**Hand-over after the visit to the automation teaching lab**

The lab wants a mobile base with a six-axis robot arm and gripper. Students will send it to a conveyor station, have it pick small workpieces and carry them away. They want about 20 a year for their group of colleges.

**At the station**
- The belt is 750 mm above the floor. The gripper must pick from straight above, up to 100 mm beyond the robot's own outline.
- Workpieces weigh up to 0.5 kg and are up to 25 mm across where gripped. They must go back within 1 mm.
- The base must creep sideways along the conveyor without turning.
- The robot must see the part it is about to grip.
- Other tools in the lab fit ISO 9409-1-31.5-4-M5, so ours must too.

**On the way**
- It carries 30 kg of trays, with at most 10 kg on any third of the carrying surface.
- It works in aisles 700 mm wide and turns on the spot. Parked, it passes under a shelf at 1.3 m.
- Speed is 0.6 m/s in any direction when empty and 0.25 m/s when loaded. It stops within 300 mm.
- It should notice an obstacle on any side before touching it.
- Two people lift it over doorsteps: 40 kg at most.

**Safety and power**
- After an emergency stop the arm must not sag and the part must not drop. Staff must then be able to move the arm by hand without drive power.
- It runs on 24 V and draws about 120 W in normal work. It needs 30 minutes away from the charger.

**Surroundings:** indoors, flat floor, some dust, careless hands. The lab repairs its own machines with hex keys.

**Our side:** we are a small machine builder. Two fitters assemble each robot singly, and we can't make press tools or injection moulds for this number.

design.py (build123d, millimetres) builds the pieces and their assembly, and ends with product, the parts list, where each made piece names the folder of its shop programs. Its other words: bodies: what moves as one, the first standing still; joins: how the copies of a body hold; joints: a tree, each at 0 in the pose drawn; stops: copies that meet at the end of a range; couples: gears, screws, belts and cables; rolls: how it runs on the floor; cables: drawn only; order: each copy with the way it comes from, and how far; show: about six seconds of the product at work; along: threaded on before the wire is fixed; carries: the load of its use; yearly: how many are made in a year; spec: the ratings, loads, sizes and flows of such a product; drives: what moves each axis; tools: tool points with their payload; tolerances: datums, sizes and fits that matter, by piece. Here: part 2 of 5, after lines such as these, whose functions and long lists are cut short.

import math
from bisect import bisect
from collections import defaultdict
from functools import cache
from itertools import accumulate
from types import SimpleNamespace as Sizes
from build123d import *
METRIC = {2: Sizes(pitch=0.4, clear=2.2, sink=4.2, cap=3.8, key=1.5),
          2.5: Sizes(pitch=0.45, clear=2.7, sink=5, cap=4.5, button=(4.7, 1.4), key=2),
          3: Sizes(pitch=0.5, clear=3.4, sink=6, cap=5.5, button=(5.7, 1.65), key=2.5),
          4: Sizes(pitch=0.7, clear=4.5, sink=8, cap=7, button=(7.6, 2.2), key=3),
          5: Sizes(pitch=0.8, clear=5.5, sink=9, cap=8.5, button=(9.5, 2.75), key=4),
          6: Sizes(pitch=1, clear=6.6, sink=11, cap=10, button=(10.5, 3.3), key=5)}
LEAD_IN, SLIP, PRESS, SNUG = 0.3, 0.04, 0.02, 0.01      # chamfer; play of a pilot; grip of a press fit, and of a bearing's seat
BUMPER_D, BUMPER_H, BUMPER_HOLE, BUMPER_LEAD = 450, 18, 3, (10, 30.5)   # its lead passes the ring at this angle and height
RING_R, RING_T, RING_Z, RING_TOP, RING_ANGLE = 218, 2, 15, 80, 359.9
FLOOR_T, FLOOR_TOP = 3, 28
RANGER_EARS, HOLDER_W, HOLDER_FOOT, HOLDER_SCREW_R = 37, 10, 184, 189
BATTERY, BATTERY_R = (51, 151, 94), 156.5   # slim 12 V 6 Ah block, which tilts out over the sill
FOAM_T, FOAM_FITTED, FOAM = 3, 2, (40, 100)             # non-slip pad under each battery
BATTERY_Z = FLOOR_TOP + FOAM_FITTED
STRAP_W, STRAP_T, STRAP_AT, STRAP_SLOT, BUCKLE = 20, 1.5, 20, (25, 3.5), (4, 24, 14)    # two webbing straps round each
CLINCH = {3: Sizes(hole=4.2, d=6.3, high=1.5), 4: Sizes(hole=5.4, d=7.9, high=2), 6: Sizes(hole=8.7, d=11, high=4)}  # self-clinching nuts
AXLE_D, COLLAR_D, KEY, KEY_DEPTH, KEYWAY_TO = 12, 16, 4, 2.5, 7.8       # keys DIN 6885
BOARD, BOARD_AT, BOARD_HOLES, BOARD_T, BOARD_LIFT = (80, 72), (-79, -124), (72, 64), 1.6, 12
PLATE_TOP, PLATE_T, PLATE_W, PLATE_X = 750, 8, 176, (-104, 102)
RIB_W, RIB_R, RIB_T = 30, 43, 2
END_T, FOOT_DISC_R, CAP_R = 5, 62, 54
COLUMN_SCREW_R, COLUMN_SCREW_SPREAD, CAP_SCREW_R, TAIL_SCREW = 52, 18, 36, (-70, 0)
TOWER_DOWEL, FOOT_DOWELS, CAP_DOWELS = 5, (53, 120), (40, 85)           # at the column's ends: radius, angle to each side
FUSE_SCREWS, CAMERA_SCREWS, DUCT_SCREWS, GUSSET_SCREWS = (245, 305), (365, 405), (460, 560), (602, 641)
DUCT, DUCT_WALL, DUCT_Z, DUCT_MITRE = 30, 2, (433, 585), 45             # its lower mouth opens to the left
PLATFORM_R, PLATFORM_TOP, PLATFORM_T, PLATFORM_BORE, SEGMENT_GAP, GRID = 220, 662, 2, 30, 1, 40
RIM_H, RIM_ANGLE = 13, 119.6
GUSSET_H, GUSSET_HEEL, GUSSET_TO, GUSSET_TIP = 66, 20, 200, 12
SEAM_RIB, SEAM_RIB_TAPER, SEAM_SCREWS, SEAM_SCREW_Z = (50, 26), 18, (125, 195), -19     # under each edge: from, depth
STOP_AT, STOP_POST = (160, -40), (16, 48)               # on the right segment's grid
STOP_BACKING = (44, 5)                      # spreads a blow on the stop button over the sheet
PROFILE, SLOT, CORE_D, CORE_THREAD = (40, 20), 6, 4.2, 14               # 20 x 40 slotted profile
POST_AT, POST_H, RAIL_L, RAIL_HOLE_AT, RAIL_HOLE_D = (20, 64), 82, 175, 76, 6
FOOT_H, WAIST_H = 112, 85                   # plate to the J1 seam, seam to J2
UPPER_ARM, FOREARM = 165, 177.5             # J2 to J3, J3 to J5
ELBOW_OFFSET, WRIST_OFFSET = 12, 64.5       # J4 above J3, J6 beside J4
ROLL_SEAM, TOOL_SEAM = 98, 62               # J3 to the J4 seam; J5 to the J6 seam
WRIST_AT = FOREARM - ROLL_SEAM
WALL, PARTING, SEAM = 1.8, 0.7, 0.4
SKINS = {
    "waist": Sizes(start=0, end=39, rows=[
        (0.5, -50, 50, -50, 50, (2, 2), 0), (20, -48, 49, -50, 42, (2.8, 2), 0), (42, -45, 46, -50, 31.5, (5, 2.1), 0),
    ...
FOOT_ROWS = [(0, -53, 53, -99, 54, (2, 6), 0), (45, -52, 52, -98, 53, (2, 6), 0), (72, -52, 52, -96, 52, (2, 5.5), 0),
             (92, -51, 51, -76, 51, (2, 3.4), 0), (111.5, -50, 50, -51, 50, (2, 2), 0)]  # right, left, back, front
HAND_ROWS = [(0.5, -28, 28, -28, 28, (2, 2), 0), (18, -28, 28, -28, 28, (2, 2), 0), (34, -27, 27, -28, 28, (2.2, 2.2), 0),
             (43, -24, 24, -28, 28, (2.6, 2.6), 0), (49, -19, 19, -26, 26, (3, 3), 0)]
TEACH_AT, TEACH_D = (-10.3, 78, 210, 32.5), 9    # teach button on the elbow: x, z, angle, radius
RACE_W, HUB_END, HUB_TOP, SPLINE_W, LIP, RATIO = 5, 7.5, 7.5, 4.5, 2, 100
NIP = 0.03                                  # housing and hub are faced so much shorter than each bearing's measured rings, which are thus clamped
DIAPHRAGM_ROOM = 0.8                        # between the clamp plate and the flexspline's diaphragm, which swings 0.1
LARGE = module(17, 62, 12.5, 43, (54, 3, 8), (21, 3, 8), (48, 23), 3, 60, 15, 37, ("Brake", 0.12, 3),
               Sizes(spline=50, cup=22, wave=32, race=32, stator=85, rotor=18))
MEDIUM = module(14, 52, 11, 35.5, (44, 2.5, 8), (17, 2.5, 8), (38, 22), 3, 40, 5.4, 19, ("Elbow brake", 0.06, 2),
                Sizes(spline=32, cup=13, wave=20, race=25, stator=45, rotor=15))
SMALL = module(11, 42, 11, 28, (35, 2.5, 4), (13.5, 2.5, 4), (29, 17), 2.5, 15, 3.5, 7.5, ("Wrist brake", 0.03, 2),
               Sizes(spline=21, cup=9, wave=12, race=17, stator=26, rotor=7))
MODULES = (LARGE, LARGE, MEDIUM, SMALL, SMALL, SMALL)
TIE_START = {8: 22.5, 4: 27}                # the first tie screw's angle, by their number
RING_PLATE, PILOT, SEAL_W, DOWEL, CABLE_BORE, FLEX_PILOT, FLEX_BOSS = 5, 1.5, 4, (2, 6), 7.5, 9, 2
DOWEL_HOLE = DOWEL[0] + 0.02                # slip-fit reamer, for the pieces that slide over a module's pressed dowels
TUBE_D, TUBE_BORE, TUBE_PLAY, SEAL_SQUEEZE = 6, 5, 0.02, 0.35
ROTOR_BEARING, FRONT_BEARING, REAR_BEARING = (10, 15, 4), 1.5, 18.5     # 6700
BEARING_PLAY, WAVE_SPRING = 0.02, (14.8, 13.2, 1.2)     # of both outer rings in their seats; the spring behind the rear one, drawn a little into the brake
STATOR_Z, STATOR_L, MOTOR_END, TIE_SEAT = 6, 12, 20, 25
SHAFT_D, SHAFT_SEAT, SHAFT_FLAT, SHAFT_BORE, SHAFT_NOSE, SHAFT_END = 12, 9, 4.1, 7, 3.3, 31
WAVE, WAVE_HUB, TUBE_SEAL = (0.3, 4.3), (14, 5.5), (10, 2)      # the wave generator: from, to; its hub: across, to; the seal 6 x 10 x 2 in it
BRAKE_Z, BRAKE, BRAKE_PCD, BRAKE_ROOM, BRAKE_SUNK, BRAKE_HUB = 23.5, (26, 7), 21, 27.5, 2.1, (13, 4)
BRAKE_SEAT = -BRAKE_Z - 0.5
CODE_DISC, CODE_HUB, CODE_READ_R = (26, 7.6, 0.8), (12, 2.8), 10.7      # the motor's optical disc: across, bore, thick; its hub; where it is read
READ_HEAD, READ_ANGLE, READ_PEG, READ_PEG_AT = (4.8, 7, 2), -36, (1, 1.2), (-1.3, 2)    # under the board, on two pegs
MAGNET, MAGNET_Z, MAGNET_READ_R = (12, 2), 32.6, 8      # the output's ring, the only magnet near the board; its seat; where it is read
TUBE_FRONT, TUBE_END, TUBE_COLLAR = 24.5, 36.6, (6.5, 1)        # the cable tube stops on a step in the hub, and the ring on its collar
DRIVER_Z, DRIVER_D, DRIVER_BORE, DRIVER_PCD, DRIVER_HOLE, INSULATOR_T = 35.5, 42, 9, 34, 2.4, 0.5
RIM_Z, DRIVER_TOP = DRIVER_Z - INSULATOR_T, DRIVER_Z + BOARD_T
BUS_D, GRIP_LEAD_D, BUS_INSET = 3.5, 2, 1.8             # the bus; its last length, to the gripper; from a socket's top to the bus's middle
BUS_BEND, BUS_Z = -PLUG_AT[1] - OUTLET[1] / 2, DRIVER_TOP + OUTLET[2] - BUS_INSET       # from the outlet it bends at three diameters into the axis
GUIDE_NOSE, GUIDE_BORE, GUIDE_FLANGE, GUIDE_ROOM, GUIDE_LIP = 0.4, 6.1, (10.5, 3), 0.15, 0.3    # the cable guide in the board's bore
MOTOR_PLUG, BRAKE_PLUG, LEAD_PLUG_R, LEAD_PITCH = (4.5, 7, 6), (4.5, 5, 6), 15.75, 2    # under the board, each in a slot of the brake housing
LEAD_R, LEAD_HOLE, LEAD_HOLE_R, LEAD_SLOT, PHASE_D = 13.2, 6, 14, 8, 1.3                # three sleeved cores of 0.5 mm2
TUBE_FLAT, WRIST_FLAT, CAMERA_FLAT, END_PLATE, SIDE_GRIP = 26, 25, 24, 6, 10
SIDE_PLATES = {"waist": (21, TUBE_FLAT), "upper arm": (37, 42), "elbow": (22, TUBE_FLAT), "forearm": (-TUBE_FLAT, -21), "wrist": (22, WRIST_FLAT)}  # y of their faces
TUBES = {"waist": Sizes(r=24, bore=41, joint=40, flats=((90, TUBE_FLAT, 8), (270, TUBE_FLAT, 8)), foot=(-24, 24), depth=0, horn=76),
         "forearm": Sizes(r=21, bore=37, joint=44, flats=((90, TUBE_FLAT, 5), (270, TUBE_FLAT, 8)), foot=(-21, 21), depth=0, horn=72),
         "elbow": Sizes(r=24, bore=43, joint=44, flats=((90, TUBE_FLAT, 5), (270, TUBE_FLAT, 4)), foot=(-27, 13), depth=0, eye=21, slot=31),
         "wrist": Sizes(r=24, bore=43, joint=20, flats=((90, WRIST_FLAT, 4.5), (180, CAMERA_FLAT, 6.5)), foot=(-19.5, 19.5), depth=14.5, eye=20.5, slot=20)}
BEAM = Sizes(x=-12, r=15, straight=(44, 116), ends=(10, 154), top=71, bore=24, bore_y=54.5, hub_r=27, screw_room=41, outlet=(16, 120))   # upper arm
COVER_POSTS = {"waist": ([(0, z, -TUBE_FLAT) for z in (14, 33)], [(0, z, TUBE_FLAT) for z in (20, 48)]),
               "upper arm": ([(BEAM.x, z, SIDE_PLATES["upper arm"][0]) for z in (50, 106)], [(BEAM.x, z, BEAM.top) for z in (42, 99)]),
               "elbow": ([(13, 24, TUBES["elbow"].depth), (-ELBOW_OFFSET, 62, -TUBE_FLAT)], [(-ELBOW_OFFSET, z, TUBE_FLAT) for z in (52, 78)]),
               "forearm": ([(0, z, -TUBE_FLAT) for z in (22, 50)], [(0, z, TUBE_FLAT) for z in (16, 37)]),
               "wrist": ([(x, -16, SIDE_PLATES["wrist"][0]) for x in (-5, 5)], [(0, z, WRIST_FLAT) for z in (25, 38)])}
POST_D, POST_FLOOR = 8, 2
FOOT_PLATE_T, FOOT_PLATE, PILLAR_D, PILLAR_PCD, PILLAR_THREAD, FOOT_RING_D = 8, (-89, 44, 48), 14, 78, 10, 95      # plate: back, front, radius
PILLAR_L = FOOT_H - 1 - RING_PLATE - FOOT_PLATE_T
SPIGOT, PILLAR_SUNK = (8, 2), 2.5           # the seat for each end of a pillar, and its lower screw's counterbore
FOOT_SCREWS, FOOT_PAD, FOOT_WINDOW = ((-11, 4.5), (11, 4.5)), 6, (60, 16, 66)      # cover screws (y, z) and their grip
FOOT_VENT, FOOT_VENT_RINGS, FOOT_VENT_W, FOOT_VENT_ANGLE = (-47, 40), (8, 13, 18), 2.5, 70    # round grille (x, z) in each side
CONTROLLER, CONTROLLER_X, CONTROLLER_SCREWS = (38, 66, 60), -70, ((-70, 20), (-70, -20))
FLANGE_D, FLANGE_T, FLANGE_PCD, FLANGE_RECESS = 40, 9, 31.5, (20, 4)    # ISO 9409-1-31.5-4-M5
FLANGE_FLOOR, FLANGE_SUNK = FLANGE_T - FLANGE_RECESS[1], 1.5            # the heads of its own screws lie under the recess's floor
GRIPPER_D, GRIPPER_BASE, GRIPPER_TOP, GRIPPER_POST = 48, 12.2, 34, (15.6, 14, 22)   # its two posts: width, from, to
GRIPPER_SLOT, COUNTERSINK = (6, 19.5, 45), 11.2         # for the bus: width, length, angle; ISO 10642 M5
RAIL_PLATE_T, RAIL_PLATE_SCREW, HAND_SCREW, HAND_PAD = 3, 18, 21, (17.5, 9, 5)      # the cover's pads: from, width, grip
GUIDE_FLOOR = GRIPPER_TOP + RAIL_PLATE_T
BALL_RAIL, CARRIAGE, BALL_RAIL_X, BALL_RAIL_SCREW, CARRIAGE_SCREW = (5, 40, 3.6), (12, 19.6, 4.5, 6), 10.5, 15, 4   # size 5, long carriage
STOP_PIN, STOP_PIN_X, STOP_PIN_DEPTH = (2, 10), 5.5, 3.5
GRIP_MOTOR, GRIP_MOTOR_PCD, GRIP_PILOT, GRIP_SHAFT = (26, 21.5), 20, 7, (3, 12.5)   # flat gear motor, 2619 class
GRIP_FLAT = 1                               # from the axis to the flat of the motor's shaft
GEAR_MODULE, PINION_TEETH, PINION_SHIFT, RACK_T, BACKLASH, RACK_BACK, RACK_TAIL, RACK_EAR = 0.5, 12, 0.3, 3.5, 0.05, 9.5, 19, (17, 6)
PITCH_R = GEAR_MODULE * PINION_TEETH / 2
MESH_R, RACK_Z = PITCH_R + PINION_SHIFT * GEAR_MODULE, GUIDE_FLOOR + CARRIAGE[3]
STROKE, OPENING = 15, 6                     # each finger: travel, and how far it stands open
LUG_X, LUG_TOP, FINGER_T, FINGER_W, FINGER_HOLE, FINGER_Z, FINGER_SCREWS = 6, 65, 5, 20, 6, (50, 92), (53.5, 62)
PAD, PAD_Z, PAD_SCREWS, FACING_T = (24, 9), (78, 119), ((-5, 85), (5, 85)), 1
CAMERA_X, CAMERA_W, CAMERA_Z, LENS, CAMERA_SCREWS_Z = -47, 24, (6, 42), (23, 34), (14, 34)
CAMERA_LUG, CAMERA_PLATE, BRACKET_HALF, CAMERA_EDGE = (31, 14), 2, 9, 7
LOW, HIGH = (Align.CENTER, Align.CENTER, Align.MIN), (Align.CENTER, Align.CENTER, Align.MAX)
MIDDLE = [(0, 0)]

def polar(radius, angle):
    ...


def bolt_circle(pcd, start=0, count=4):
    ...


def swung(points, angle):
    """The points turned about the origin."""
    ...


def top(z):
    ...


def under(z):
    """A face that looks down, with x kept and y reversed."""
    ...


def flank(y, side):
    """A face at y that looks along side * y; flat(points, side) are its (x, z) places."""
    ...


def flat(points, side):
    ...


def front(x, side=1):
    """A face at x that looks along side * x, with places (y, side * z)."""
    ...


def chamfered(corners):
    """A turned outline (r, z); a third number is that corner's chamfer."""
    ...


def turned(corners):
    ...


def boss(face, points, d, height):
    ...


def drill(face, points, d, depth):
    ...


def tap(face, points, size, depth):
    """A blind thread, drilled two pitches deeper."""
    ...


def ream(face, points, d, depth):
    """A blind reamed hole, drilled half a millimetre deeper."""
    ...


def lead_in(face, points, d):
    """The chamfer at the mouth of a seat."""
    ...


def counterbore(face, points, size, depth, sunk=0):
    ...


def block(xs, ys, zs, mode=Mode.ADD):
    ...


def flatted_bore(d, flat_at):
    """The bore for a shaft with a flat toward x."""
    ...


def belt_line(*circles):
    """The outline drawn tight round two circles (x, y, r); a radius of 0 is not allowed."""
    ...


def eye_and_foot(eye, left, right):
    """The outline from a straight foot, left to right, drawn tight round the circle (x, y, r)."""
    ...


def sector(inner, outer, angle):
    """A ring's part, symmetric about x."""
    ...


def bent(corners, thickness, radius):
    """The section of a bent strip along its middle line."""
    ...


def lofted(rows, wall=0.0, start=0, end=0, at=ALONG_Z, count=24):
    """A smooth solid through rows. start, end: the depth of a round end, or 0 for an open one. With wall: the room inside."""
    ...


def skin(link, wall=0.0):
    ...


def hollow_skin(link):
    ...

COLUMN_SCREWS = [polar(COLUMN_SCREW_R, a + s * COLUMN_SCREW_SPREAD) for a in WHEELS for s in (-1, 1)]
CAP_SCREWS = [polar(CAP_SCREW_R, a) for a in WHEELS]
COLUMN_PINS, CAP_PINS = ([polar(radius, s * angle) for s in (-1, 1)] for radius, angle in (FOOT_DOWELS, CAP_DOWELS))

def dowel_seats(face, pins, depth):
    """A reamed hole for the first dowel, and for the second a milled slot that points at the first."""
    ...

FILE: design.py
def column_end(radius, screws, pins):
    """Its dowel hole and slot also hold it in the welding jig."""
    with BuildPart() as part:
        Cylinder(radius, END_T, align=LOW)
        counterbore(top(END_T), screws, 6, END_T)
        dowel_seats(top(END_T), pins, END_T)
        drill(top(END_T), MIDDLE, 12, END_T)
    return part.part


def make_column_foot():
    return column_end(FOOT_DISC_R, COLUMN_SCREWS, COLUMN_PINS)


def make_column_cap():
    return column_end(CAP_R, CAP_SCREWS, CAP_PINS)


def make_cable_duct():
    length, screws = DUCT_Z[1] - DUCT_Z[0], [(0, z - DUCT_Z[0]) for z in DUCT_SCREWS]
    with BuildPart() as part:
        with BuildSketch(top(-DUCT)):
            RectangleRounded(DUCT, DUCT, DUCT_WALL + 1)
            RectangleRounded(DUCT - 2 * DUCT_WALL, DUCT - 2 * DUCT_WALL, 1, mode=Mode.SUBTRACT)
        extrude(amount=length + DUCT)
        split(bisect_by=Plane.XY.rotated((DUCT_MITRE, 0, 0)))
        counterbore(front(DUCT / 2), screws, 4, DUCT, DUCT_WALL + 1)
    return part.part


def platform_grid():
    """Holes for M5, clear of the segment's edges and of its gusset."""
    spots = [(i * GRID, j * GRID) for i in range(1, 6) for j in range(-5, 6)]
    edge = polar(1, 150)
    return [(x, y) for x, y in spots if 60 < math.hypot(x, y) < PLATFORM_R - 12 and -(x * edge[0] + abs(y) * edge[1]) > 8]


def make_platform_segment():
    with BuildPart() as part:
        with BuildSketch():
            Circle(PLATFORM_R)
            apex = SEGMENT_GAP / 2 / math.sin(math.radians(60))
            x, y = polar(2 * PLATFORM_R, 60)
            Polygon((apex, 0), (apex + x, -y), (apex + x, y), align=None, mode=Mode.INTERSECT)
            Circle(PLATFORM_BORE, mode=Mode.SUBTRACT)
            RectangleRounded(2 * RIB_R + 1, RIB_W + 2, 3, mode=Mode.SUBTRACT)
        extrude(amount=PLATFORM_T)
        counterbore(top(PLATFORM_T), platform_grid(), 5, PLATFORM_T)
    return part.part


def make_platform_rim():
    with BuildPart() as part:
        extrude(sector(PLATFORM_R - PLATFORM_T, PLATFORM_R, RIM_ANGLE), RIM_H)
    return part.part


def make_platform_gusset():
    """Its flange lies on a rib; z = 0 is the segment's underside."""
    t, half = PLATFORM_T, RIB_W / 2
    with BuildPart() as part:
        extrude(bent([(RIB_R + t / 2, -half + 2), (RIB_R + t / 2, half), (GUSSET_TO, half)], t, t), GUSSET_H, dir=(0, 0, -1))
        with BuildSketch(Plane.XZ):
            Polygon((RIB_R + GUSSET_HEEL, -GUSSET_H), (GUSSET_TO, -GUSSET_H), (GUSSET_TO, -GUSSET_TIP), align=None)
        extrude(amount=RIB_W, both=True, mode=Mode.SUBTRACT)
        counterbore(front(RIB_R + t), [(0, z - PLATFORM_TOP + t) for z in GUSSET_SCREWS], 4, t)
    return part.part


def make_seam_rib():
    """Welded under each edge of a segment and screwed to its neighbour's, so that the three segments carry as one disc."""
    (start, depth), end = SEAM_RIB, PLATFORM_R - PLATFORM_T - 0.1
    with BuildPart() as part:
        with BuildSketch():
            Polygon((start, 0), (start, -depth), (end - SEAM_RIB_TAPER, -depth), (end, -RIM_H), (end, 0), align=None)
        extrude(amount=PLATFORM_T)
        drill(top(PLATFORM_T), [(r, SEAM_SCREW_Z) for r in SEAM_SCREWS], CLINCH[4].hole, PLATFORM_T)
    return part.part


def stop_post_outline():
    bore, (d, length) = METRIC[5].clear / 2, STOP_POST
    return [(bore, 0), (d / 2, 0, 0.5), (d / 2, length, 0.5), (bore, length)]


def make_stop_post():
    with BuildPart() as part:
        turned(stop_post_outline())
    return part.part


def make_stop_backing():
    with BuildPart() as part:
        Cylinder(STOP_BACKING[0] / 2, STOP_BACKING[1], align=LOW)
        counterbore(top(STOP_BACKING[1]), MIDDLE, 5, STOP_BACKING[1])
    return part.part


CORES = [(s * PROFILE[1] / 2, 0) for s in (-1, 1)]
POST_SCREWS = [(POST_AT[0] + x, side * POST_AT[1]) for side in (-1, 1) for x, _ in CORES]


def make_arm_plate():
    nose = PLATE_X[1] - PLATE_W / 2
    with BuildPart() as part:
        with BuildSketch() as plan:
            with BuildLine():
                Polyline((nose, PLATE_W / 2), (PLATE_X[0], PLATE_W / 2), (PLATE_X[0], -PLATE_W / 2), (nose, -PLATE_W / 2))
                ThreePointArc((nose, -PLATE_W / 2), (PLATE_X[1], 0), (nose, PLATE_W / 2))
            make_face()
            fillet(plan.vertices().group_by(Axis.X)[0], 20)
        extrude(amount=PLATE_T)
        counterbore(top(PLATE_T), CAP_SCREWS + [TAIL_SCREW], 6, PLATE_T)
        counterbore(top(PLATE_T), POST_SCREWS, 5, PLATE_T)
        dowel_seats(top(PLATE_T), CAP_PINS, PLATE_T)
    return part.part


def slotted_section():
    """Six T-slots, two cores for M5 and a hollow between them."""
    half = PROFILE[1] / 2
    slot = [(1, SLOT / 2), (-1.8, SLOT / 2), (-1.8, 5.5), (-3.4, 5.5), (-6, 2.9)]
    with BuildSketch() as section:
        RectangleRounded(*PROFILE, 1.5)
        with Locations(*(Pos(x, s * half) * Rot(0, 0, s * 90) for x, _ in CORES for s in (-1, 1)),
                       Pos(2 * half, 0), Rot(0, 0, 180) * Pos(2 * half, 0)):
            Polygon(*slot, *[(x, -y) for x, y in slot[::-1]], align=None, mode=Mode.SUBTRACT)
        with Locations(*CORES):
            Circle(CORE_D / 2, mode=Mode.SUBTRACT)
        RectangleRounded(5.5, PROFILE[1] - 4, 1, mode=Mode.SUBTRACT)
    return section.sketch


def make_slotted_post():
    with BuildPart() as part:
        extrude(slotted_section(), POST_H, dir=(0, 0, 1))
        drill(under(0), CORES, 5, CORE_THREAD)
    return part.part


RAIL_HOLES = [(CORES[1][0], RAIL_HOLE_AT + s * 10.3) for s in (-1, 1)]


def make_slotted_rail():
    with BuildPart() as part:
        extrude(slotted_section(), RAIL_L, dir=(0, 0, 1))
        drill(top(RAIL_L), CORES, 5, CORE_THREAD)
        drill(flank(PROFILE[1] / 2, 1), flat(RAIL_HOLES, 1), RAIL_HOLE_D, PROFILE[1])
    return part.part


# ================================================================ joint module
def flex_screws(m):
    pcd, _, count = m.flex
    return bolt_circle(pcd, 180 / count, count)


def tie_screws(m):
    pcd, _, count = m.ties
    return bolt_circle(pcd, TIE_START[count], count)


def gear_housing_outline(m):
    race, seat, end = (m.race[1] - SNUG) / 2, SPLINE_W - m.gear, SPLINE_W - m.gear - LIP
    return [(race, -NIP, LEAD_IN), (race, -RACE_W), (m.room / 2, -RACE_W), (m.room / 2, seat), (m.spline / 2, seat),
            (m.spline / 2, end, LEAD_IN), (m.d / 2, end), (m.d / 2, -NIP, LEAD_IN)]


def make_gear_housing(m):
    """Carries the crossed roller bearing at one end and the circular spline at the other."""
    with BuildPart() as part:
        turned(gear_housing_outline(m))
        tap(top(0), bolt_circle(m.face_pcd, 45), 2.5, 6.5)
        ream(top(0), bolt_circle(m.face_pcd, 0, 2), DOWEL[0], DOWEL[1] / 2)
        tap(under(SPLINE_W - m.gear), flat(tie_screws(m), 1), m.ties[1], 6.4)
    return part.part


def output_hub_outline(m):
    race, neck, pilot = (m.race[0] + SNUG) / 2, (m.seal[0] - SLIP) / 2, (FLEX_PILOT - PRESS) / 2
    bore, seat, step = TUBE_BORE / 2, TUBE_D / 2, TUBE_FRONT - m.gear
    return [(seat, -HUB_END - PILOT, LEAD_IN), (pilot, -HUB_END - PILOT, LEAD_IN), (pilot, NIP - RACE_W), (race, NIP - RACE_W, LEAD_IN), (race, 0),
            (neck, 0), (neck, HUB_TOP, 0.5), (bore, HUB_TOP, 0.5), (bore, step), (seat, step)]


def make_output_hub(m):
    with BuildPart() as part:
        turned(output_hub_outline(m))
        tap(top(HUB_TOP), bolt_circle(m.out_pcd), m.out_screw, 6.8)
        ream(top(HUB_TOP), [polar(m.out_pcd / 2, 45)], DOWEL[0], DOWEL[1] / 2)
        tap(under(-RACE_W), flex_screws(m), m.flex[1], 6.7)
    return part.part


def clamp_plate_outline(m):
    bore, seat, r, thickness = FLEX_PILOT / 2, m.cup_boss / 2, m.race[0] / 2 + 1.5, HUB_END - RACE_W
    return [(bore, 0), (seat, 0, LEAD_IN), (seat, DIAPHRAGM_ROOM), (r, DIAPHRAGM_ROOM), (r, thickness), (bore, thickness)]


def make_clamp_plate(m):
    """Holds the bearing's inner ring against the hub's shoulder. The flexspline sits on a step no wider than its own boss."""
    with BuildPart() as part:
        turned(clamp_plate_outline(m))
        counterbore(top(HUB_END - RACE_W), flex_screws(m), m.flex[1], HUB_END - RACE_W)
    return part.part


def motor_housing_outline(m):
    bearing, lip, bore = (ROTOR_BEARING[1] + BEARING_PLAY) / 2, ROTOR_BEARING[1] / 2 - 0.75, m.stator[0] / 2
    return [(m.spline / 2, LIP, LEAD_IN), (m.spline / 2, 0), (m.room / 2, 0), (m.room / 2, -0.5), (lip, -0.5), (lip, -FRONT_BEARING),
            (bearing, -FRONT_BEARING), (bearing, -STATOR_Z, LEAD_IN), (bore, -STATOR_Z), (bore, -MOTOR_END, LEAD_IN),
            (m.d / 2, -MOTOR_END, LEAD_IN), (m.d / 2, LIP)]


def make_motor_housing(m):
    with BuildPart() as part:
        turned(motor_housing_outline(m))
        counterbore(top(0), tie_screws(m), m.ties[1], MOTOR_END)
    return part.part


def brake_housing_outline(m):
    bearing, pilot = (ROTOR_BEARING[1] + BEARING_PLAY) / 2, (m.stator[0] - SLIP) / 2
    cup = [(m.d / 2, -RIM_Z, LEAD_IN)] if m.d == DRIVER_D else [(19, -RIM_Z, LEAD_IN), (19, -TIE_SEAT), (m.d / 2, -TIE_SEAT, LEAD_IN)]
    return [(bearing, -REAR_BEARING, LEAD_IN), (bearing, -BRAKE_Z), (BRAKE_ROOM / 2, -BRAKE_Z), (BRAKE_ROOM / 2, -RIM_Z, LEAD_IN),
            *cup, (m.d / 2, -MOTOR_END, LEAD_IN), (pilot, -MOTOR_END), (pilot, -REAR_BEARING, LEAD_IN)]


def make_brake_housing(m):
    """Closes the motor, holds the brake, and carries the driver board on its rim. The rear bearing floats in it."""
    with BuildPart() as part:
        turned(brake_housing_outline(m))
        counterbore(under(-RIM_Z), flat(tie_screws(m), 1), m.ties[1], RIM_Z - MOTOR_END, RIM_Z - TIE_SEAT if m.d == DRIVER_D else 0)
        drill(under(-BRAKE_Z), bolt_circle(BRAKE_PCD, 90, 2), 2, BRAKE_Z - REAR_BEARING)
        block((-m.d, m.d), (-LEAD_SLOT / 2, LEAD_SLOT / 2), (-RIM_Z, -TIE_SEAT), Mode.SUBTRACT)
        drill(under(-TIE_SEAT), [(LEAD_HOLE_R, 0)], LEAD_HOLE, TIE_SEAT - REAR_BEARING)
        tap(under(-RIM_Z), flat(bolt_circle(DRIVER_PCD, 45, 2), 1), 2, 5.2)
    return part.part


def make_board_insulator():
    """Keeps the board's underside off the brake housing's rim."""
    with BuildPart() as part:
        with BuildSketch():
            Circle(DRIVER_D / 2)
            Circle(BRAKE_ROOM / 2, mode=Mode.SUBTRACT)
            RectangleRounded(2 * LEAD_PLUG_R + MOTOR_PLUG[0] + 1, LEAD_SLOT, 0.5, mode=Mode.SUBTRACT)
        extrude(amount=INSULATOR_T)
        counterbore(top(INSULATOR_T), bolt_circle(DRIVER_PCD, 135, 2), 2, INSULATOR_T)
    return part.part


def rotor_shaft_outline():
    bore, seat, journal = SHAFT_BORE / 2, SHAFT_SEAT / 2, (ROTOR_BEARING[0] + SNUG) / 2
    shoulder, brake = -FRONT_BEARING - ROTOR_BEARING[2], BRAKE_SEAT
    return [(bore, -SHAFT_END), (seat, -SHAFT_END, LEAD_IN), (seat, brake), (journal, brake, 0.2), (journal, -REAR_BEARING),
            (SHAFT_D / 2, -REAR_BEARING, 0.2), (SHAFT_D / 2, shoulder, 0.2), (journal, shoulder), (journal, WAVE[0], 0.2), (seat, WAVE[0]),
            (seat, SHAFT_NOSE, LEAD_IN), (bore, SHAFT_NOSE)]


def make_rotor_shaft():
    """A flat at one end drives the wave generator; one at the other, the brake's hub and the code disc."""
    with BuildPart() as part:
        turned(rotor_shaft_outline())
        for ends in (WAVE, (-SHAFT_END, BRAKE_SEAT)):
            block((SHAFT_FLAT, SHAFT_D), (-SHAFT_D, SHAFT_D), ends, Mode.SUBTRACT)
    return part.part


def cable_tube_outline():
    bore, r, collar, start = TUBE_BORE / 2, (TUBE_D - TUBE_PLAY) / 2, TUBE_COLLAR[0] / 2, TUBE_COLLAR[1] - MAGNET_Z
    return [(bore, -TUBE_END, 0.2), (r, -TUBE_END), (r, -MAGNET_Z), (collar, -MAGNET_Z), (collar, start), (r, start), (r, TUBE_FRONT, 0.25), (bore, TUBE_FRONT)]


def make_cable_tube():
    """Turns with the output, guards the bus from the rotor and carries the absolute encoder's ring. It is ground, for its seats and the seal's lip."""
    with BuildPart() as part:
        turned(cable_tube_outline())
    return part.part


def cable_guide_section():
    """The bell mouth follows the inside of the bus's bend."""
    centre, flare = (BUS_BEND, BUS_BEND - BUS_Z), BUS_BEND - BUS_D / 2 - GUIDE_ROOM
    mouth = lambda z: (centre[0] - math.sqrt(flare ** 2 - (z - centre[1]) ** 2), z)
    bore, seat, r = GUIDE_BORE / 2, (DRIVER_BORE - SLIP) / 2, GUIDE_FLANGE[0] / 2
    nose, step, back = GUIDE_NOSE - DRIVER_Z, -TUBE_END - GUIDE_NOSE, -DRIVER_TOP - GUIDE_FLANGE[1]
    with BuildSketch() as section:
        with BuildLine():
            Polyline(*chamfered([mouth(step), (bore, step), (bore, nose, LEAD_IN), (seat, nose, LEAD_IN), (seat, -DRIVER_TOP), (r, -DRIVER_TOP), (r, back), mouth(back)]))
            RadiusArc(mouth(back), mouth(step), flare)
        make_face()
        fillet(section.vertices().sort_by(Axis.X)[0], GUIDE_LIP)
    return section.sketch


def make_cable_guide():
    """Stands still in the board's bore. It bears the tube's end, and its narrower throat keeps the bus off the turning rim."""
    with BuildPart() as part:
        revolve(Plane.XZ * cable_guide_section(), Axis.Z)
    return part.part


READ_PEGS = [(READ_PEG_AT[0], s * READ_PEG_AT[1]) for s in (-1, 1)]
READ_HOLES = swung([(CODE_READ_R + x, y) for x, y in READ_PEGS], READ_ANGLE)


def make_joint_board():
    """Microcontroller, three-phase bridge, brake switch and CAN; both encoder heads sit underneath.
    Its cable guide centres it on the tube before the screws are tightened."""
    with BuildPart() as part:
        Cylinder(DRIVER_D / 2, BOARD_T, align=LOW)
        drill(top(BOARD_T), MIDDLE, DRIVER_BORE, BOARD_T)
        drill(top(BOARD_T), bolt_circle(DRIVER_PCD, 135, 2), DRIVER_HOLE, BOARD_T)
        drill(top(BOARD_T), READ_HOLES, READ_PEG[0], BOARD_T)
    return part.part


# ================================================================ link frames
def bend_axis(y, z, way):
    """A module across a link, its output looking along way * y."""
    return Plane((0, y, z), x_dir=(way, 0, 0), z_dir=(0, way, 0))


ROLL_BACK = RING_PLATE + 1
J2_Y, J3_Y, J5_Y = SIDE_PLATES["waist"][0], SIDE_PLATES["upper arm"][1], SIDE_PLATES["forearm"][1]
# Each module's face, in the link that carries it and in the link that it turns.
CASES = (Plane((0, 0, FOOT_H - ROLL_BACK), x_dir=(0, 1, 0)), bend_axis(J2_Y, WAIST_H, 1), bend_axis(J3_Y, UPPER_ARM, -1),
         Plane((-ELBOW_OFFSET, 0, ROLL_SEAM - ROLL_BACK), x_dir=(-1, 0, 0)), bend_axis(J5_Y, WRIST_AT, -1), top(TOOL_SEAM - ROLL_BACK))
OUTPUTS = (top(-ROLL_BACK), bend_axis(J2_Y, 0, 1), bend_axis(J3_Y, 0, -1), top(-ROLL_BACK), bend_axis(J5_Y + WRIST_OFFSET, 0, -1), top(-ROLL_BACK))
GRIPS = (END_PLATE, SIDE_GRIP, SIDE_GRIP, END_PLATE, SIDE_GRIP, FLANGE_FLOOR - FLANGE_SUNK - PILOT)
# How far the back of the plate on each hub lies from its module's face.
HUB_BACKS = (HUB_TOP + END_PLATE, SIDE_PLATES["upper arm"][1] - J2_Y, J3_Y - SIDE_PLATES["elbow"][0], HUB_TOP + END_PLATE,
             J5_Y + WRIST_OFFSET - SIDE_PLATES["wrist"][0], HUB_TOP + FLANGE_FLOOR - PILOT)
BUSHES = [back - HUB_TOP for back in HUB_BACKS]     # each lines the cable bore of one such plate
FACE_SUNK = 2.7

def case_seat(case, m):
    """Seal seat, four screws and two dowels in the plate that a module is screwed to."""
    face = case.offset(RING_PLATE)
    drill(face, MIDDLE, m.seal[1], RING_PLATE)
    lead_in(face, MIDDLE, m.seal[1])
    counterbore(face, bolt_circle(m.face_pcd, 45), 2.5, RING_PLATE, FACE_SUNK)
    drill(face, bolt_circle(m.face_pcd, 0, 2), DOWEL_HOLE, RING_PLATE)


def hub_seat(joint):
    """The boss on a module's hub: pilot, four screws, a dowel and the cable bore."""
    m, out, back = MODULES[joint], OUTPUTS[joint], HUB_BACKS[joint]
    rim, face = out.offset(HUB_TOP - PILOT), out.offset(back)
    boss(rim, MIDDLE, m.boss, back - HUB_TOP + PILOT)
    drill(out.offset(HUB_TOP), MIDDLE, m.seal[0], PILOT)
    lead_in(-rim, MIDDLE, m.seal[0])
    drill(face, MIDDLE, CABLE_BORE, back)
    counterbore(face, bolt_circle(m.out_pcd), m.out_screw, back, back - HUB_TOP - GRIPS[joint])
    drill(face, [polar(m.out_pcd / 2, 45)], DOWEL_HOLE, back)


def side_plate(link, outline):
    low, high = SIDE_PLATES[link]
    extrude(Plane.XZ.offset(-high) * outline, high - low, dir=(0, -1, 0))


def cover_threads(link):
    for side, posts in zip((-1, 1), COVER_POSTS[link]):
        for x, z, y in posts:
            tap(flank(y, side), flat([(x, z)], side), 2.5, 6)


def tube_section(link):
    """A circle, drawn tight round its flats."""
    r, corners = TUBES[link].r, []
    for angle, distance, half in TUBES[link].flats:
        reach = math.hypot(distance, half)
        spread = math.degrees(math.atan2(half, distance))
        touch = spread + math.degrees(math.acos(r / reach))
        corners.append(((r, angle - touch), (reach, angle - spread), (reach, angle + spread), (r, angle + touch)))
    with BuildSketch() as section:
        with BuildLine():
            for this, following in zip(corners, corners[1:] + corners[:1]):
                start, end = this[-1][1], following[0][1]
                Polyline(*(polar(*corner) for corner in this))
                ThreePointArc(polar(r, start), polar(r, start + (end - start) % 360 / 2), polar(r, end))
        make_face()
    return section.sketch


def side_block(link, eye):
    """The side plate round the circle (z, r), thickened to where it meets the tube."""
    t, outer = TUBES[link], max(SIDE_PLATES[link], key=abs)
    outline = eye_and_foot((0, *eye), *((x, t.joint) for x in t.foot))
    extrude(Plane.XZ.offset(-outer) * outline, abs(outer - t.depth), dir=(0, t.depth - outer, 0))


def cradle_frame(link, joint, height):
    """A tube on the hub of a turning joint. Its upper end cradles the next, bending joint's module."""
    t, m, inner = TUBES[link], MODULES[joint + 1], min(SIDE_PLATES[link], key=abs)
    with BuildPart() as part:
        extrude(top(PILOT) * tube_section(link), t.joint - PILOT, dir=(0, 0, 1))
        side_block(link, (height, m.ring / 2 + 1))
        block((-m.d, m.d), (inner, -inner), (t.horn, height + m.d), Mode.SUBTRACT)
        drill(CASES[joint + 1], MIDDLE, m.d + 1, m.d)
        drill(top(t.horn), MIDDLE, t.bore, t.horn - PILOT - END_PLATE)
        hub_seat(joint)
        case_seat(CASES[joint + 1], m)
        cover_threads(link)
    return part.part


def sleeve_frame(link, joint):
    """A trough on the hub of a bending joint. It runs into a tube, into which the next, turning joint's module slides from behind."""
    t, case, inner = TUBES[link], CASES[joint + 1], SIDE_PLATES[link][0]
    with BuildPart() as part:
        extrude(Pos(case.origin.X, 0, t.joint) * tube_section(link), case.origin.Z + RING_PLATE - t.joint, dir=(0, 0, 1))
        side_block(link, (0, t.eye))
        drill(case, MIDDLE, t.bore, case.origin.Z + t.eye)
        with BuildSketch(flank(inner, -1)), Locations((0, -t.eye / 2)):
            SlotCenterToCenter(t.eye, t.slot, rotation=90)
        extrude(amount=inner, mode=Mode.SUBTRACT)
        hub_seat(joint)
        case_seat(case, MODULES[joint + 1])
        cover_threads(link)
    return part.part


def make_waist_frame():
    return cradle_frame("waist", 0, WAIST_H)


def make_upper_arm_frame():
    """A hollow beam between the J2 hub and the J3 module; the bus runs in its bore."""
    high, (start, end), knees = SIDE_PLATES["upper arm"][1], BEAM.ends, [(BEAM.x, z, BEAM.r) for z in BEAM.straight]
    with BuildSketch() as outline:
        add(belt_line((0, 0, BEAM.hub_r), knees[0]))
        add(belt_line(*knees))
        add(belt_line(knees[1], (0, UPPER_ARM, MEDIUM.ring / 2 + 1)))
        fillet([v for v in outline.vertices() if abs(v.X - BEAM.x - BEAM.r) < 0.01], 20)
    with BuildSketch() as beam:
        add(outline.sketch)
        with Locations((0, (start + end) / 2)):
            Rectangle(2 * MEDIUM.d, end - start, mode=Mode.INTERSECT)
        Circle(BEAM.screw_room / 2, mode=Mode.SUBTRACT)
        with Locations((0, UPPER_ARM)):
            Circle(MEDIUM.d / 2 + 0.5, mode=Mode.SUBTRACT)
    with BuildPart() as part:
        side_plate("upper arm", outline.sketch)
        extrude(Plane.XZ.offset(-high) * beam.sketch, BEAM.top - high, dir=(0, 1, 0))
        drill(top(end), [(BEAM.x, BEAM.bore_y)], BEAM.bore, end - start)
        drill(flank(BEAM.top, 1), flat([(BEAM.x, BEAM.outlet[1])], 1), BEAM.outlet[0], BEAM.top - BEAM.bore_y)
        hub_seat(1)
        case_seat(CASES[2], MEDIUM)
        cover_threads("upper arm")
    return part.part


def make_elbow_frame():
    return sleeve_frame("elbow", 2)


def make_forearm_frame():
    return cradle_frame("forearm", 3, WRIST_AT)


LUG_Z = TOOL_SEAM - ROLL_BACK + RING_PLATE / 2
LUG_SCREWS = [(s * 3.5, LUG_Z) for s in (-1, 1)]


def make_wrist_frame():
    with BuildPart() as part:
        add(sleeve_frame("wrist", 4))
        tap(front(-CAMERA_FLAT, -1), flat(LUG_SCREWS, 1), 2.5, 5.8)
    return part.part


# ================================================================ link covers
# The bosses that pass each cover: side, place along the link, module.
OPENINGS = {"waist": [(1, WAIST_H, LARGE)], "upper arm": [(-1, 0, LARGE), (-1, UPPER_ARM, MEDIUM)], "elbow": [(1, 0, MEDIUM)],
            "forearm": [(-1, WRIST_AT, SMALL)], "wrist": [(1, 0, SMALL)]}


TEACH_PLACE = Plane(Vector(TEACH_AT[0], 0, TEACH_AT[1]) + Vector(*polar(TEACH_AT[3], TEACH_AT[2])), z_dir=(*polar(1, TEACH_AT[2]), 0))


def link_cover(link, side):
    """Half of a link's skin, with two posts that are screwed to the frame."""
    middle, posts = SKINS[link].rows[0][6], [(flank(y, side), flat([(x, z)], side)) for x, z, y in COVER_POSTS[link][side > 0]]
    with BuildPart() as pillars:
        for seat, at in posts:
            boss(seat, at, POST_D, 90)
        add(skin(link, WALL / 2), mode=Mode.INTERSECT)
    with BuildPart() as other_half:
        block((-99, 99), (middle + PARTING + side * SEAM / 2, -side * 200), (-99, 299))
        if link == "wrist":     # the right half reaches over the back, so that J6's module slides in past the left one
            with Locations(under(0)):
                Cylinder((TUBES[link].bore + side * SEAM) / 2, SMALL.d, align=LOW, mode=Mode.ADD if side > 0 else Mode.SUBTRACT)
    with BuildPart() as part:
        add(hollow_skin(link))
        add(other_half.part, mode=Mode.SUBTRACT)
        add(pillars.part)
        for seat, at in posts:
            counterbore(seat.offset(99), at, 2.5, 99)
            drill(seat.offset(99), at, 5.4, 99 - POST_FLOOR)
        for way, z, m in OPENINGS[link]:
            if way == side:
                drill(flank(middle + side * 60, side), flat([(0, z)], side), m.boss + 1.5, 55)
        if (link, side) == ("elbow", -1):
            drill(TEACH_PLACE.offset(2), MIDDLE, TEACH_D, 8)
        if link == "wrist":
            block((-40, -20), (-CAMERA_LUG[1] / 2 - 0.5, CAMERA_LUG[1] / 2 + 0.5), (LUG_Z - 3, TOOL_SEAM), Mode.SUBTRACT)
    return part.part


def make_waist_right_cover():
    return link_cover("waist", -1)


def make_waist_left_cover():
    return link_cover("waist", 1)


def make_upper_arm_right_cover():
    return link_cover("upper arm", -1)


def make_upper_arm_left_cover():
    return link_cover("upper arm", 1)


def make_elbow_right_cover():
    return link_cover("elbow", -1)


def make_elbow_left_cover():
    return link_cover("elbow", 1)


def make_forearm_right_cover():
    return link_cover("forearm", -1)


def make_forearm_left_cover():
    return link_cover("forearm", 1)


def make_wrist_right_cover():
    return link_cover("wrist", -1)


def make_wrist_left_cover():
    return link_cover("wrist", 1)


# ================================================================ foot
PILLARS = bolt_circle(PILLAR_PCD, 45)
UPRIGHT = Plane((0, 0, 0), x_dir=(0, 0, 1), z_dir=(1, 0, 0))


def foot_end(side):
    """The foot plate's front (1) or rear edge."""
    return front(FOOT_PLATE[side > 0], side)


def pillar_seats(face):
    drill(face, PILLARS, *SPIGOT)
    lead_in(face, PILLARS, SPIGOT[0])


def make_foot_plate():
    back, nose, r = FOOT_PLATE
    with BuildPart() as part:
        with BuildSketch() as plan:
            with BuildLine():
                Polyline((0, r), (back, r), (back, -r), (0, -r))
                ThreePointArc((0, -r), (r, 0), (0, r))
            make_face()
            fillet(plan.vertices().group_by(Axis.X)[0], 22)
            split(bisect_by=Plane.YZ.offset(nose), keep=Keep.BOTTOM)
        extrude(amount=FOOT_PLATE_T)
        counterbore(under(0), PILLARS, 4, FOOT_PLATE_T, PILLAR_SUNK)
        pillar_seats(top(FOOT_PLATE_T))
        drill(top(FOOT_PLATE_T), CAP_PINS, TOWER_DOWEL, FOOT_PLATE_T)
        counterbore(under(0), CONTROLLER_SCREWS, 3, FOOT_PLATE_T, 4)
        for side in (-1, 1):
            tap(foot_end(side), flat(FOOT_SCREWS, -side), 3, 7.5)
        drill(under(0), CAP_SCREWS + [TAIL_SCREW], 6, FOOT_PLATE_T)
    return part.part


def foot_pillar_outline():
    r, spigot, start, end = PILLAR_D / 2, (SPIGOT[0] - PRESS) / 2, 0.2 - SPIGOT[1], PILLAR_L + SPIGOT[1] - 0.2
    return [(0, start), (spigot, start, LEAD_IN), (spigot, 0), (r, 0, LEAD_IN), (r, PILLAR_L, LEAD_IN), (spigot, PILLAR_L), (spigot, end, LEAD_IN), (0, end)]


def make_foot_pillar():
    with BuildPart() as part:
        turned(foot_pillar_outline())
        for end in (top(PILLAR_L), under(0)):
            tap(end.offset(SPIGOT[1] - 0.2), MIDDLE, 4, PILLAR_THREAD)
    return part.part


def make_foot_ring():
    with BuildPart() as part:
        Cylinder(FOOT_RING_D / 2, RING_PLATE, align=LOW)
        case_seat(Plane.XY, LARGE)
        counterbore(top(RING_PLATE), PILLARS, 4, RING_PLATE)
        pillar_seats(under(0))
    return part.part


def foot_cover(side):
    """The front (1) or rear half. Each slides off after two screws, with the arm left standing."""
    (width, low, high), screws = FOOT_WINDOW, flat(FOOT_SCREWS, -side)
    with BuildPart() as pad:
        block((FOOT_PLATE[side > 0], side * 99), (-17, 17), (0, FOOT_PLATE_T + 1))
        add(lofted(FOOT_ROWS, WALL / 2, at=UPRIGHT, count=16), mode=Mode.INTERSECT)
        split(bisect_by=top(0), keep=Keep.TOP)
    with BuildPart() as part:
        add(lofted(FOOT_ROWS, at=UPRIGHT, count=16))
        add(lofted(FOOT_ROWS, WALL, at=UPRIGHT, count=16), mode=Mode.SUBTRACT)
        block((PARTING + side * SEAM / 2, -side * 200), (-99, 99), (-9, FOOT_H), Mode.SUBTRACT)
        add(pad.part)
        counterbore(foot_end(side).offset(20), screws, 3, 20)
        drill(foot_end(side).offset(20), screws, 6.2, 20 - FOOT_PAD)
        if side < 0:
            with BuildSketch(front(-80)), Locations((0, (low + high) / 2)):
                RectangleRounded(width, high - low, 5)
            extrude(amount=-30, mode=Mode.SUBTRACT)
            with BuildSketch(Plane.XZ), Locations(FOOT_VENT), PolarLocations(0, 4):
                for r in FOOT_VENT_RINGS:
                    add(sector(r, r + FOOT_VENT_W, FOOT_VENT_ANGLE))
            extrude(amount=60, both=True, mode=Mode.SUBTRACT)
    return part.part


def make_foot_front_cover():
    return foot_cover(1)


def make_foot_rear_cover():
    return foot_cover(-1)


# ================================================================ hand
GRIPPER_SCREWS, GRIP_MOTOR_SCREWS = bolt_circle(FLANGE_PCD, 0, 2), bolt_circle(GRIP_MOTOR_PCD, 90, 2)
HAND_SCREWS, RAIL_PLATE_SCREWS = bolt_circle(2 * HAND_SCREW, 0, 2), bolt_circle(2 * RAIL_PLATE_SCREW, 90, 2)
BALL_RAIL_SCREWS = [(sx * BALL_RAIL_X, sy * BALL_RAIL_SCREW) for sx in (-1, 1) for sy in (-1, 1)]
STOP_PINS = [(sx * STOP_PIN_X, sy * (STROKE + CARRIAGE[1] + STOP_PIN[0]) / 2) for sx in (1, -1) for sy in (-sx, sx)]    # each finger's: shut, open
CARRIAGE_SCREWS = [(BALL_RAIL_X + s * CARRIAGE_SCREW, -STROKE / 2) for s in (-1, 1)]
FINGER_Y = (0.2, 0.2 + FINGER_T)
RACK_TOP = RACK_Z + RACK_T


def tool_flange_outline():
    r, recess, floor, pilot = FLANGE_D / 2, FLANGE_RECESS[0] / 2, FLANGE_FLOOR, SMALL.seal[0] / 2
    return [(pilot, 0, LEAD_IN), (r, 0, LEAD_IN), (r, FLANGE_T, 0.5), (recess, FLANGE_T, LEAD_IN), (recess, floor),
            (CABLE_BORE / 2, floor), (CABLE_BORE / 2, PILOT), (pilot, PILOT)]


def make_tool_flange():
    """ISO 9409-1-31.5-4-M5."""
    with BuildPart() as part:
        turned(tool_flange_outline())
        face = top(FLANGE_T)
        drill(face, bolt_circle(FLANGE_PCD), 5, FLANGE_T)
        drill(face, [polar(FLANGE_PCD / 2, 45)], 5, FLANGE_T)
        counterbore(top(FLANGE_FLOOR), bolt_circle(SMALL.out_pcd), 2.5, FLANGE_FLOOR, FLANGE_SUNK)
        drill(face, [polar(SMALL.out_pcd / 2, 45)], DOWEL_HOLE, FLANGE_T)
    return part.part


def make_gripper_body():
    """A foot on the tool flange. Its two posts carry the rail plate, and the gear motor hangs between them."""
    (width, near, far), (slot, length, angle) = GRIPPER_POST, GRIPPER_SLOT
    sink = (COUNTERSINK - METRIC[5].clear) / 2
    with BuildPart() as part:
        boss(top(FLANGE_T), MIDDLE, GRIPPER_D, GRIPPER_BASE - FLANGE_T)
        boss(under(FLANGE_T), MIDDLE, FLANGE_RECESS[0] - SLIP, PILOT)
        with BuildSketch(top(GRIPPER_BASE)), Locations((0, (near + far) / 2), (0, -(near + far) / 2)):
            RectangleRounded(width, far - near, 2)
        extrude(amount=GRIPPER_TOP - GRIPPER_BASE)
        with BuildSketch(), Locations(polar(length / 2, angle)):
            SlotCenterToCenter(length, slot, rotation=angle)
        extrude(amount=GRIPPER_BASE, mode=Mode.SUBTRACT)
        counterbore(top(GRIPPER_BASE), GRIPPER_SCREWS, 5, GRIPPER_BASE)
        with Locations(top(GRIPPER_BASE)), Locations(*GRIPPER_SCREWS):
            Cone(METRIC[5].clear / 2, COUNTERSINK / 2, sink, align=HIGH, mode=Mode.SUBTRACT)
        tap(top(GRIPPER_TOP), RAIL_PLATE_SCREWS, 3, 8)
        ream(top(GRIPPER_TOP), STOP_PINS, STOP_PIN[0], STOP_PIN_DEPTH + 0.2)
    return part.part


def lug_slots(play):
    """The room in which each rack's lug runs."""
    with BuildSketch() as slots:
        with PolarLocations(0, 2), Locations(((LUG_X + RACK_BACK) / 2, (sum(FINGER_Y) + STROKE) / 2)):
            Rectangle(RACK_BACK - LUG_X + 0.6 + 2 * play, FINGER_T + STROKE + 2 * play)
    return slots.sketch


def make_rail_plate():
    """Carries both ball rails, and the gear motor under them. Four dowels locate it and end the carriages' travel.
    Their holes are reamed through plate and gripper body, screwed together; the two are marked and stay a pair."""
    with BuildPart() as part:
        Cylinder(GRIPPER_D / 2, RAIL_PLATE_T, align=LOW)
        face = top(RAIL_PLATE_T)
        drill(face, MIDDLE, GRIP_PILOT, RAIL_PLATE_T)
        counterbore(face, GRIP_MOTOR_SCREWS + BALL_RAIL_SCREWS, 2, RAIL_PLATE_T)
        counterbore(face, RAIL_PLATE_SCREWS, 3, RAIL_PLATE_T)
        drill(face, STOP_PINS, STOP_PIN[0], RAIL_PLATE_T)
        drill(face, HAND_SCREWS, 2.5, RAIL_PLATE_T)
    return part.part


def pinion_outline():
    tip = MESH_R + GEAR_MODULE
    return [(0, 0), (tip, 0), (tip, RACK_T), (0, RACK_T)]


def make_pinion():
    """Involute teeth, 20 degrees, shifted so that they aren't undercut; one tooth lies on x."""
    base, tip, root = PITCH_R * math.cos(math.radians(20)), MESH_R + GEAR_MODULE, MESH_R - 1.25 * GEAR_MODULE
    thick = GEAR_MODULE * (math.pi / 2 + 2 * PINION_SHIFT * math.tan(math.radians(20))) - BACKLASH / 2
    involute = lambda r: math.tan(a := math.acos(min(base / r, 1))) - a
    half = lambda r: math.degrees(thick / 2 / PITCH_R + involute(PITCH_R) - involute(r))
    flank_of = lambda angle, s: [polar(r, angle + s * half(r)) for r in (root, MESH_R, tip)]
    with BuildPart() as part:
        with BuildSketch():
            with BuildLine():
                for k in range(PINION_TEETH):
                    angle, pitch = k * 360 / PINION_TEETH, 360 / PINION_TEETH
                    rising, falling = flank_of(angle, -1), flank_of(angle, 1)
                    ThreePointArc(*rising)
                    RadiusArc(rising[2], falling[2], -tip)
                    ThreePointArc(*falling[::-1])
                    RadiusArc(falling[0], flank_of(angle + pitch, -1)[0], -root)
            make_face()
        extrude(amount=RACK_T)
        extrude(flatted_bore(GRIP_SHAFT[0], GRIP_FLAT), RACK_T, dir=(0, 0, 1), mode=Mode.SUBTRACT)
    return part.part


RACK_PITCH = math.pi * GEAR_MODULE
RACK_GAPS = [-OPENING + k * RACK_PITCH for k in range(-7, 7)]   # with the finger open by OPENING, a gap faces the pinion's axis


def make_finger_rack():
    """Drawn with the finger shut. It is screwed on its carriage, and its lug stands up through the hand's cover."""
    lean, tip, root = math.tan(math.radians(20)), MESH_R - GEAR_MODULE, MESH_R + 1.25 * GEAR_MODULE
    half = lambda x: (RACK_PITCH + BACKLASH) / 4 + (MESH_R - x) * lean
    with BuildPart() as part:
        with BuildSketch(top(RACK_Z)):
            Polygon((tip, -RACK_TAIL), (RACK_BACK, -RACK_TAIL), *((RACK_EAR[0], (s * RACK_EAR[1] - STROKE) / 2) for s in (-1, 1)),
                    (RACK_BACK, FINGER_Y[1]), (tip, FINGER_Y[1]), align=None)
            with Locations(*((0, y) for y in RACK_GAPS)):
                Polygon((tip, -half(tip)), (root, -half(root)), (root, half(root)), (tip, half(tip)), align=None, mode=Mode.SUBTRACT)
        extrude(amount=RACK_T)
        block((LUG_X, RACK_BACK), FINGER_Y, (RACK_TOP, LUG_TOP))
        counterbore(top(RACK_TOP), CARRIAGE_SCREWS, 2, RACK_T, 2)
        counterbore(front(RACK_BACK), [(sum(FINGER_Y) / 2, z) for z in FINGER_SCREWS], 2.5, RACK_BACK - LUG_X)
    return part.part


def make_finger():
    (low, high), half, step = FINGER_Z, FINGER_W / 2, LUG_TOP + 4
    with BuildPart() as part:
        with BuildSketch(Plane.XZ.offset(-FINGER_Y[1])) as outline:
            Polygon((-half, low), (LUG_X, low), (LUG_X, step), (half, step), (half, high), (-half, high), align=None)
            fillet([v for v in outline.vertices() if abs(v.X - LUG_X) < 0.01 and v.Y > low + 1], 3.2)
        extrude(amount=FINGER_T)
        face = flank(FINGER_Y[1], 1)
        drill(face, flat(PAD_SCREWS, 1), 3, FINGER_T)
        drill(face, flat([(0, LUG_TOP + 6)], 1), FINGER_HOLE, FINGER_T)
        tap(front(LUG_X), [(sum(FINGER_Y) / 2, z) for z in FINGER_SCREWS], 2.5, 5.5)
    return part.part


def make_finger_pad():
    with BuildPart() as part:
        block((-PAD[0] / 2, PAD[0] / 2), (0, PAD[1]), PAD_Z)
        fillet(part.faces().sort_by(Axis.Y)[-1].edges(), 1.5)
        block((-FINGER_W / 2 - 0.2, FINGER_W / 2 + 0.2), (0, FINGER_Y[1]), (PAD_Z[0], FINGER_Z[1] + 0.3), Mode.SUBTRACT)
        block((-PAD[0], PAD[0]), (0, FACING_T), (FINGER_Z[1] + 0.3, PAD_Z[1]), Mode.SUBTRACT)
        counterbore(flank(PAD[1], 1), flat(PAD_SCREWS, 1), 3, PAD[1], 0.8)
    return part.part


def make_hand_cover():
    """Stands on the rail plate by two pads."""
    roof, end, (near, width, grip) = RACK_TOP + 0.6, HAND_ROWS[-1][0], HAND_PAD
    with BuildPart() as room:
        add(lofted(HAND_ROWS, WALL, count=12))
        split(bisect_by=top(roof), keep=Keep.BOTTOM)
        for s in (-1, 1):
            block((s * near, s * GRIPPER_D), (-width / 2, width / 2), (GUIDE_FLOOR, end), Mode.SUBTRACT)
    with BuildPart() as part:
        add(lofted(HAND_ROWS, count=12))
        add(room.part, mode=Mode.SUBTRACT)
        extrude(top(roof) * lug_slots(0.4), 5, dir=(0, 0, 1), mode=Mode.SUBTRACT)
        counterbore(top(end), HAND_SCREWS, 2.5, end - GUIDE_FLOOR, end - GUIDE_FLOOR - grip)
    return part.part


CAMERA_BRACKET = (CAMERA_SCREWS_Z[0] - 6, CAMERA_SCREWS_Z[1] + 6, LUG_Z + 4.5)    # its start, the flange's end and the web's


def make_camera_bracket():
    """Stands on two spacers on the wrist's frame; the camera is screwed to its flange."""
    t, x, y = CAMERA_PLATE, -CAMERA_LUG[0] - CAMERA_PLATE / 2, -CAMERA_W / 2 - CAMERA_PLATE / 2
    start, flange_end, end = CAMERA_BRACKET
    with BuildPart() as part:
        extrude(top(start) * bent([(x, BRACKET_HALF), (x, y), (CAMERA_X - CAMERA_EDGE, y)], t, t), end - start, dir=(0, 0, 1))
        block((-99, 0), (-99, -BRACKET_HALF), (flange_end, 99), Mode.SUBTRACT)
        counterbore(front(-CAMERA_LUG[0]), LUG_SCREWS, 2.5, t)
        counterbore(flank(-CAMERA_W / 2, 1), flat([(CAMERA_X, z) for z in CAMERA_SCREWS_Z], 1), 3, t)
    return part.part


# ================================================================ bought parts
def make_ring(outer, bore, low, high):
    with BuildPart() as part:
        turned([(bore / 2, low), (outer / 2, low), (outer / 2, high), (bore / 2, high)])
    return part.part


def make_screw(kind, size, length):
    """Cap (ISO 4762), button (ISO 7380) or tapping screw; the origin is under the head."""
    r, tip = size / 2, 0.12 * size
    if kind == "Tapping":
        shank, head, key = [(0.3, -length), (r, 0.8 * size - length)], [(2.75, 0), (2.75, 1.4), (1.8, 2.4)], 2
    elif kind == "Button":
        (d, high), key = METRIC[size].button, 0.6 * size
        shank, head = [(r - tip, -length), (r, tip - length)], [(d / 2, 0), (d / 2, 0.15 * high), (0.42 * d, 0.55 * high), (0.23 * d, high)]
    else:
        d, key = METRIC[size].cap, METRIC[size].key
        shank, head = [(r - tip, -length), (r, tip - length)], [(d / 2, 0), (d / 2, size, 0.1 * size)]
    with BuildPart() as part:
        turned([(0, -length), *shank, (r, 0), *head, (0, head[-1][1])])
        with BuildSketch(top(head[-1][1])):
            RegularPolygon(key / 2, 6, major_radius=False)
        extrude(amount=-0.55 * head[-1][1], mode=Mode.SUBTRACT)
    return part.part


def make_countersunk_screw(size, length):
    r, head = size / 2, (COUNTERSINK - size) / 2
    with BuildPart() as part:
        turned([(0, -length), (r, -length, size / 10), (r, -head), (COUNTERSINK / 2, 0), (0, 0)])
        with BuildSketch():
            RegularPolygon(0.3 * size, 6, major_radius=False)
        extrude(amount=-2.2, mode=Mode.SUBTRACT)
    return part.part


def make_pin(d, length):
    with BuildPart() as part:
        turned([(0, 0), (d / 2, 0, d / 10), (d / 2, length, d / 10), (0, length)])
    return part.part


def make_set_screw():
    with BuildPart() as part:
        turned([(0, -6), (2, -6, 0.45), (2, 0), (0, 0)])
        with BuildSketch():
            RegularPolygon(1, 6, major_radius=False)
        extrude(amount=-2, mode=Mode.SUBTRACT)
    return part.part


def make_key(length):
    with BuildPart() as part:
        with BuildSketch(front(AXLE_D / 2 - KEY_DEPTH)):
            SlotOverall(length, KEY, rotation=90)
        extrude(amount=KEY)
    return part.part


def make_clip(outer, bore, thickness, mouth):
    with BuildPart() as part:
        add(make_ring(outer, bore, 0, thickness))
        block((0, outer), (-mouth / 2, mouth / 2), (0, thickness), Mode.SUBTRACT)
    return part.part


def make_case(size, holes=(), thread=0, depth=0, edge=3):
    """The housing of an electrical unit, standing on z = 0, with tapped holes underneath."""
    with BuildPart() as part:
        with BuildSketch():
            RectangleRounded(size[0], size[1], edge)
        extrude(amount=size[2])
        if holes:
            drill(under(0), flat(holes, 1), thread, depth)
    return part.part


def make_bumper():
    inner, outer = RING_R + 0.05, BUMPER_D / 2
    with BuildPart() as part:
        with BuildSketch(Plane.XZ) as section:
            Polygon((inner, 0), (outer, 0), (outer, BUMPER_H), (inner, BUMPER_H), align=None)
            fillet(section.vertices().group_by(Axis.X)[-1], 5)
        revolve(axis=Axis.Z)
    return part.part


def make_ranger():
    with BuildPart() as part:
        block((0, 1.5), (-3.75, 3.75), (-22.25, 22.25))
        block((0, 7.2), (-6.5, 6.5), (-14.75, 14.75))
        block((0, 13.5), (-4.2, 4.2), (-14.5, 14.5))
        drill(front(1.5), [(0, s * RANGER_EARS / 2) for s in (-1, 1)], 3.2, 1.5)
        drill(front(13.5), [(0, -8), (0, 8)], 6, 1)
    return part.part


TERMINAL = (-17, 60, BATTERY[2] + 6)


def make_battery():
    with BuildPart() as part:
        add(make_case(BATTERY))
        fillet(part.faces().sort_by(Axis.Z)[-1].edges(), 2)
        for s in (-1, 1):
            block((TERMINAL[0] - 3, TERMINAL[0] + 3), (s * TERMINAL[1] - 3, s * TERMINAL[1] + 3), (BATTERY[2], TERMINAL[2]))
    return part.part


FUSE_HOLDER = (32, 11, 9)


def make_battery_fuse():
    """Its spring socket goes on the plus terminal, at the origin."""
    with BuildPart() as part:
        block((-FUSE_HOLDER[1] / 2, FUSE_HOLDER[1] / 2), (-6, FUSE_HOLDER[0] - 6), (0, FUSE_HOLDER[2]))
        block((PRESS - 3, 3 - PRESS), (PRESS - 3, 3 - PRESS), (0, 6), Mode.SUBTRACT)
    return part.part


def make_foam_pad():
    """Drawn free; the strapped battery squeezes it by a third."""
    with BuildPart() as part:
        Box(*FOAM, FOAM_T, align=LOW)
    return part.part


def make_battery_strap():
    """Runs round the battery and through the floor. Its buckle faces the bay's mouth, and opens without a tool."""
    low, high = FLOOR_TOP - FLOOR_T, BATTERY_Z + BATTERY[2]
    with BuildPart() as part:
        with BuildSketch(Plane.XZ), Locations((0, (low + high) / 2)):
            RectangleRounded(BATTERY[0] + 2 * STRAP_T, high - low + 2 * STRAP_T, STRAP_T + 1)
            RectangleRounded(BATTERY[0], high - low, 1, mode=Mode.SUBTRACT)
        extrude(amount=STRAP_W / 2, both=True)
        with Locations((BATTERY[0] / 2 + STRAP_T + BUCKLE[0] / 2, 0, high - BUCKLE[2])):
            Box(*BUCKLE)
    return part.part
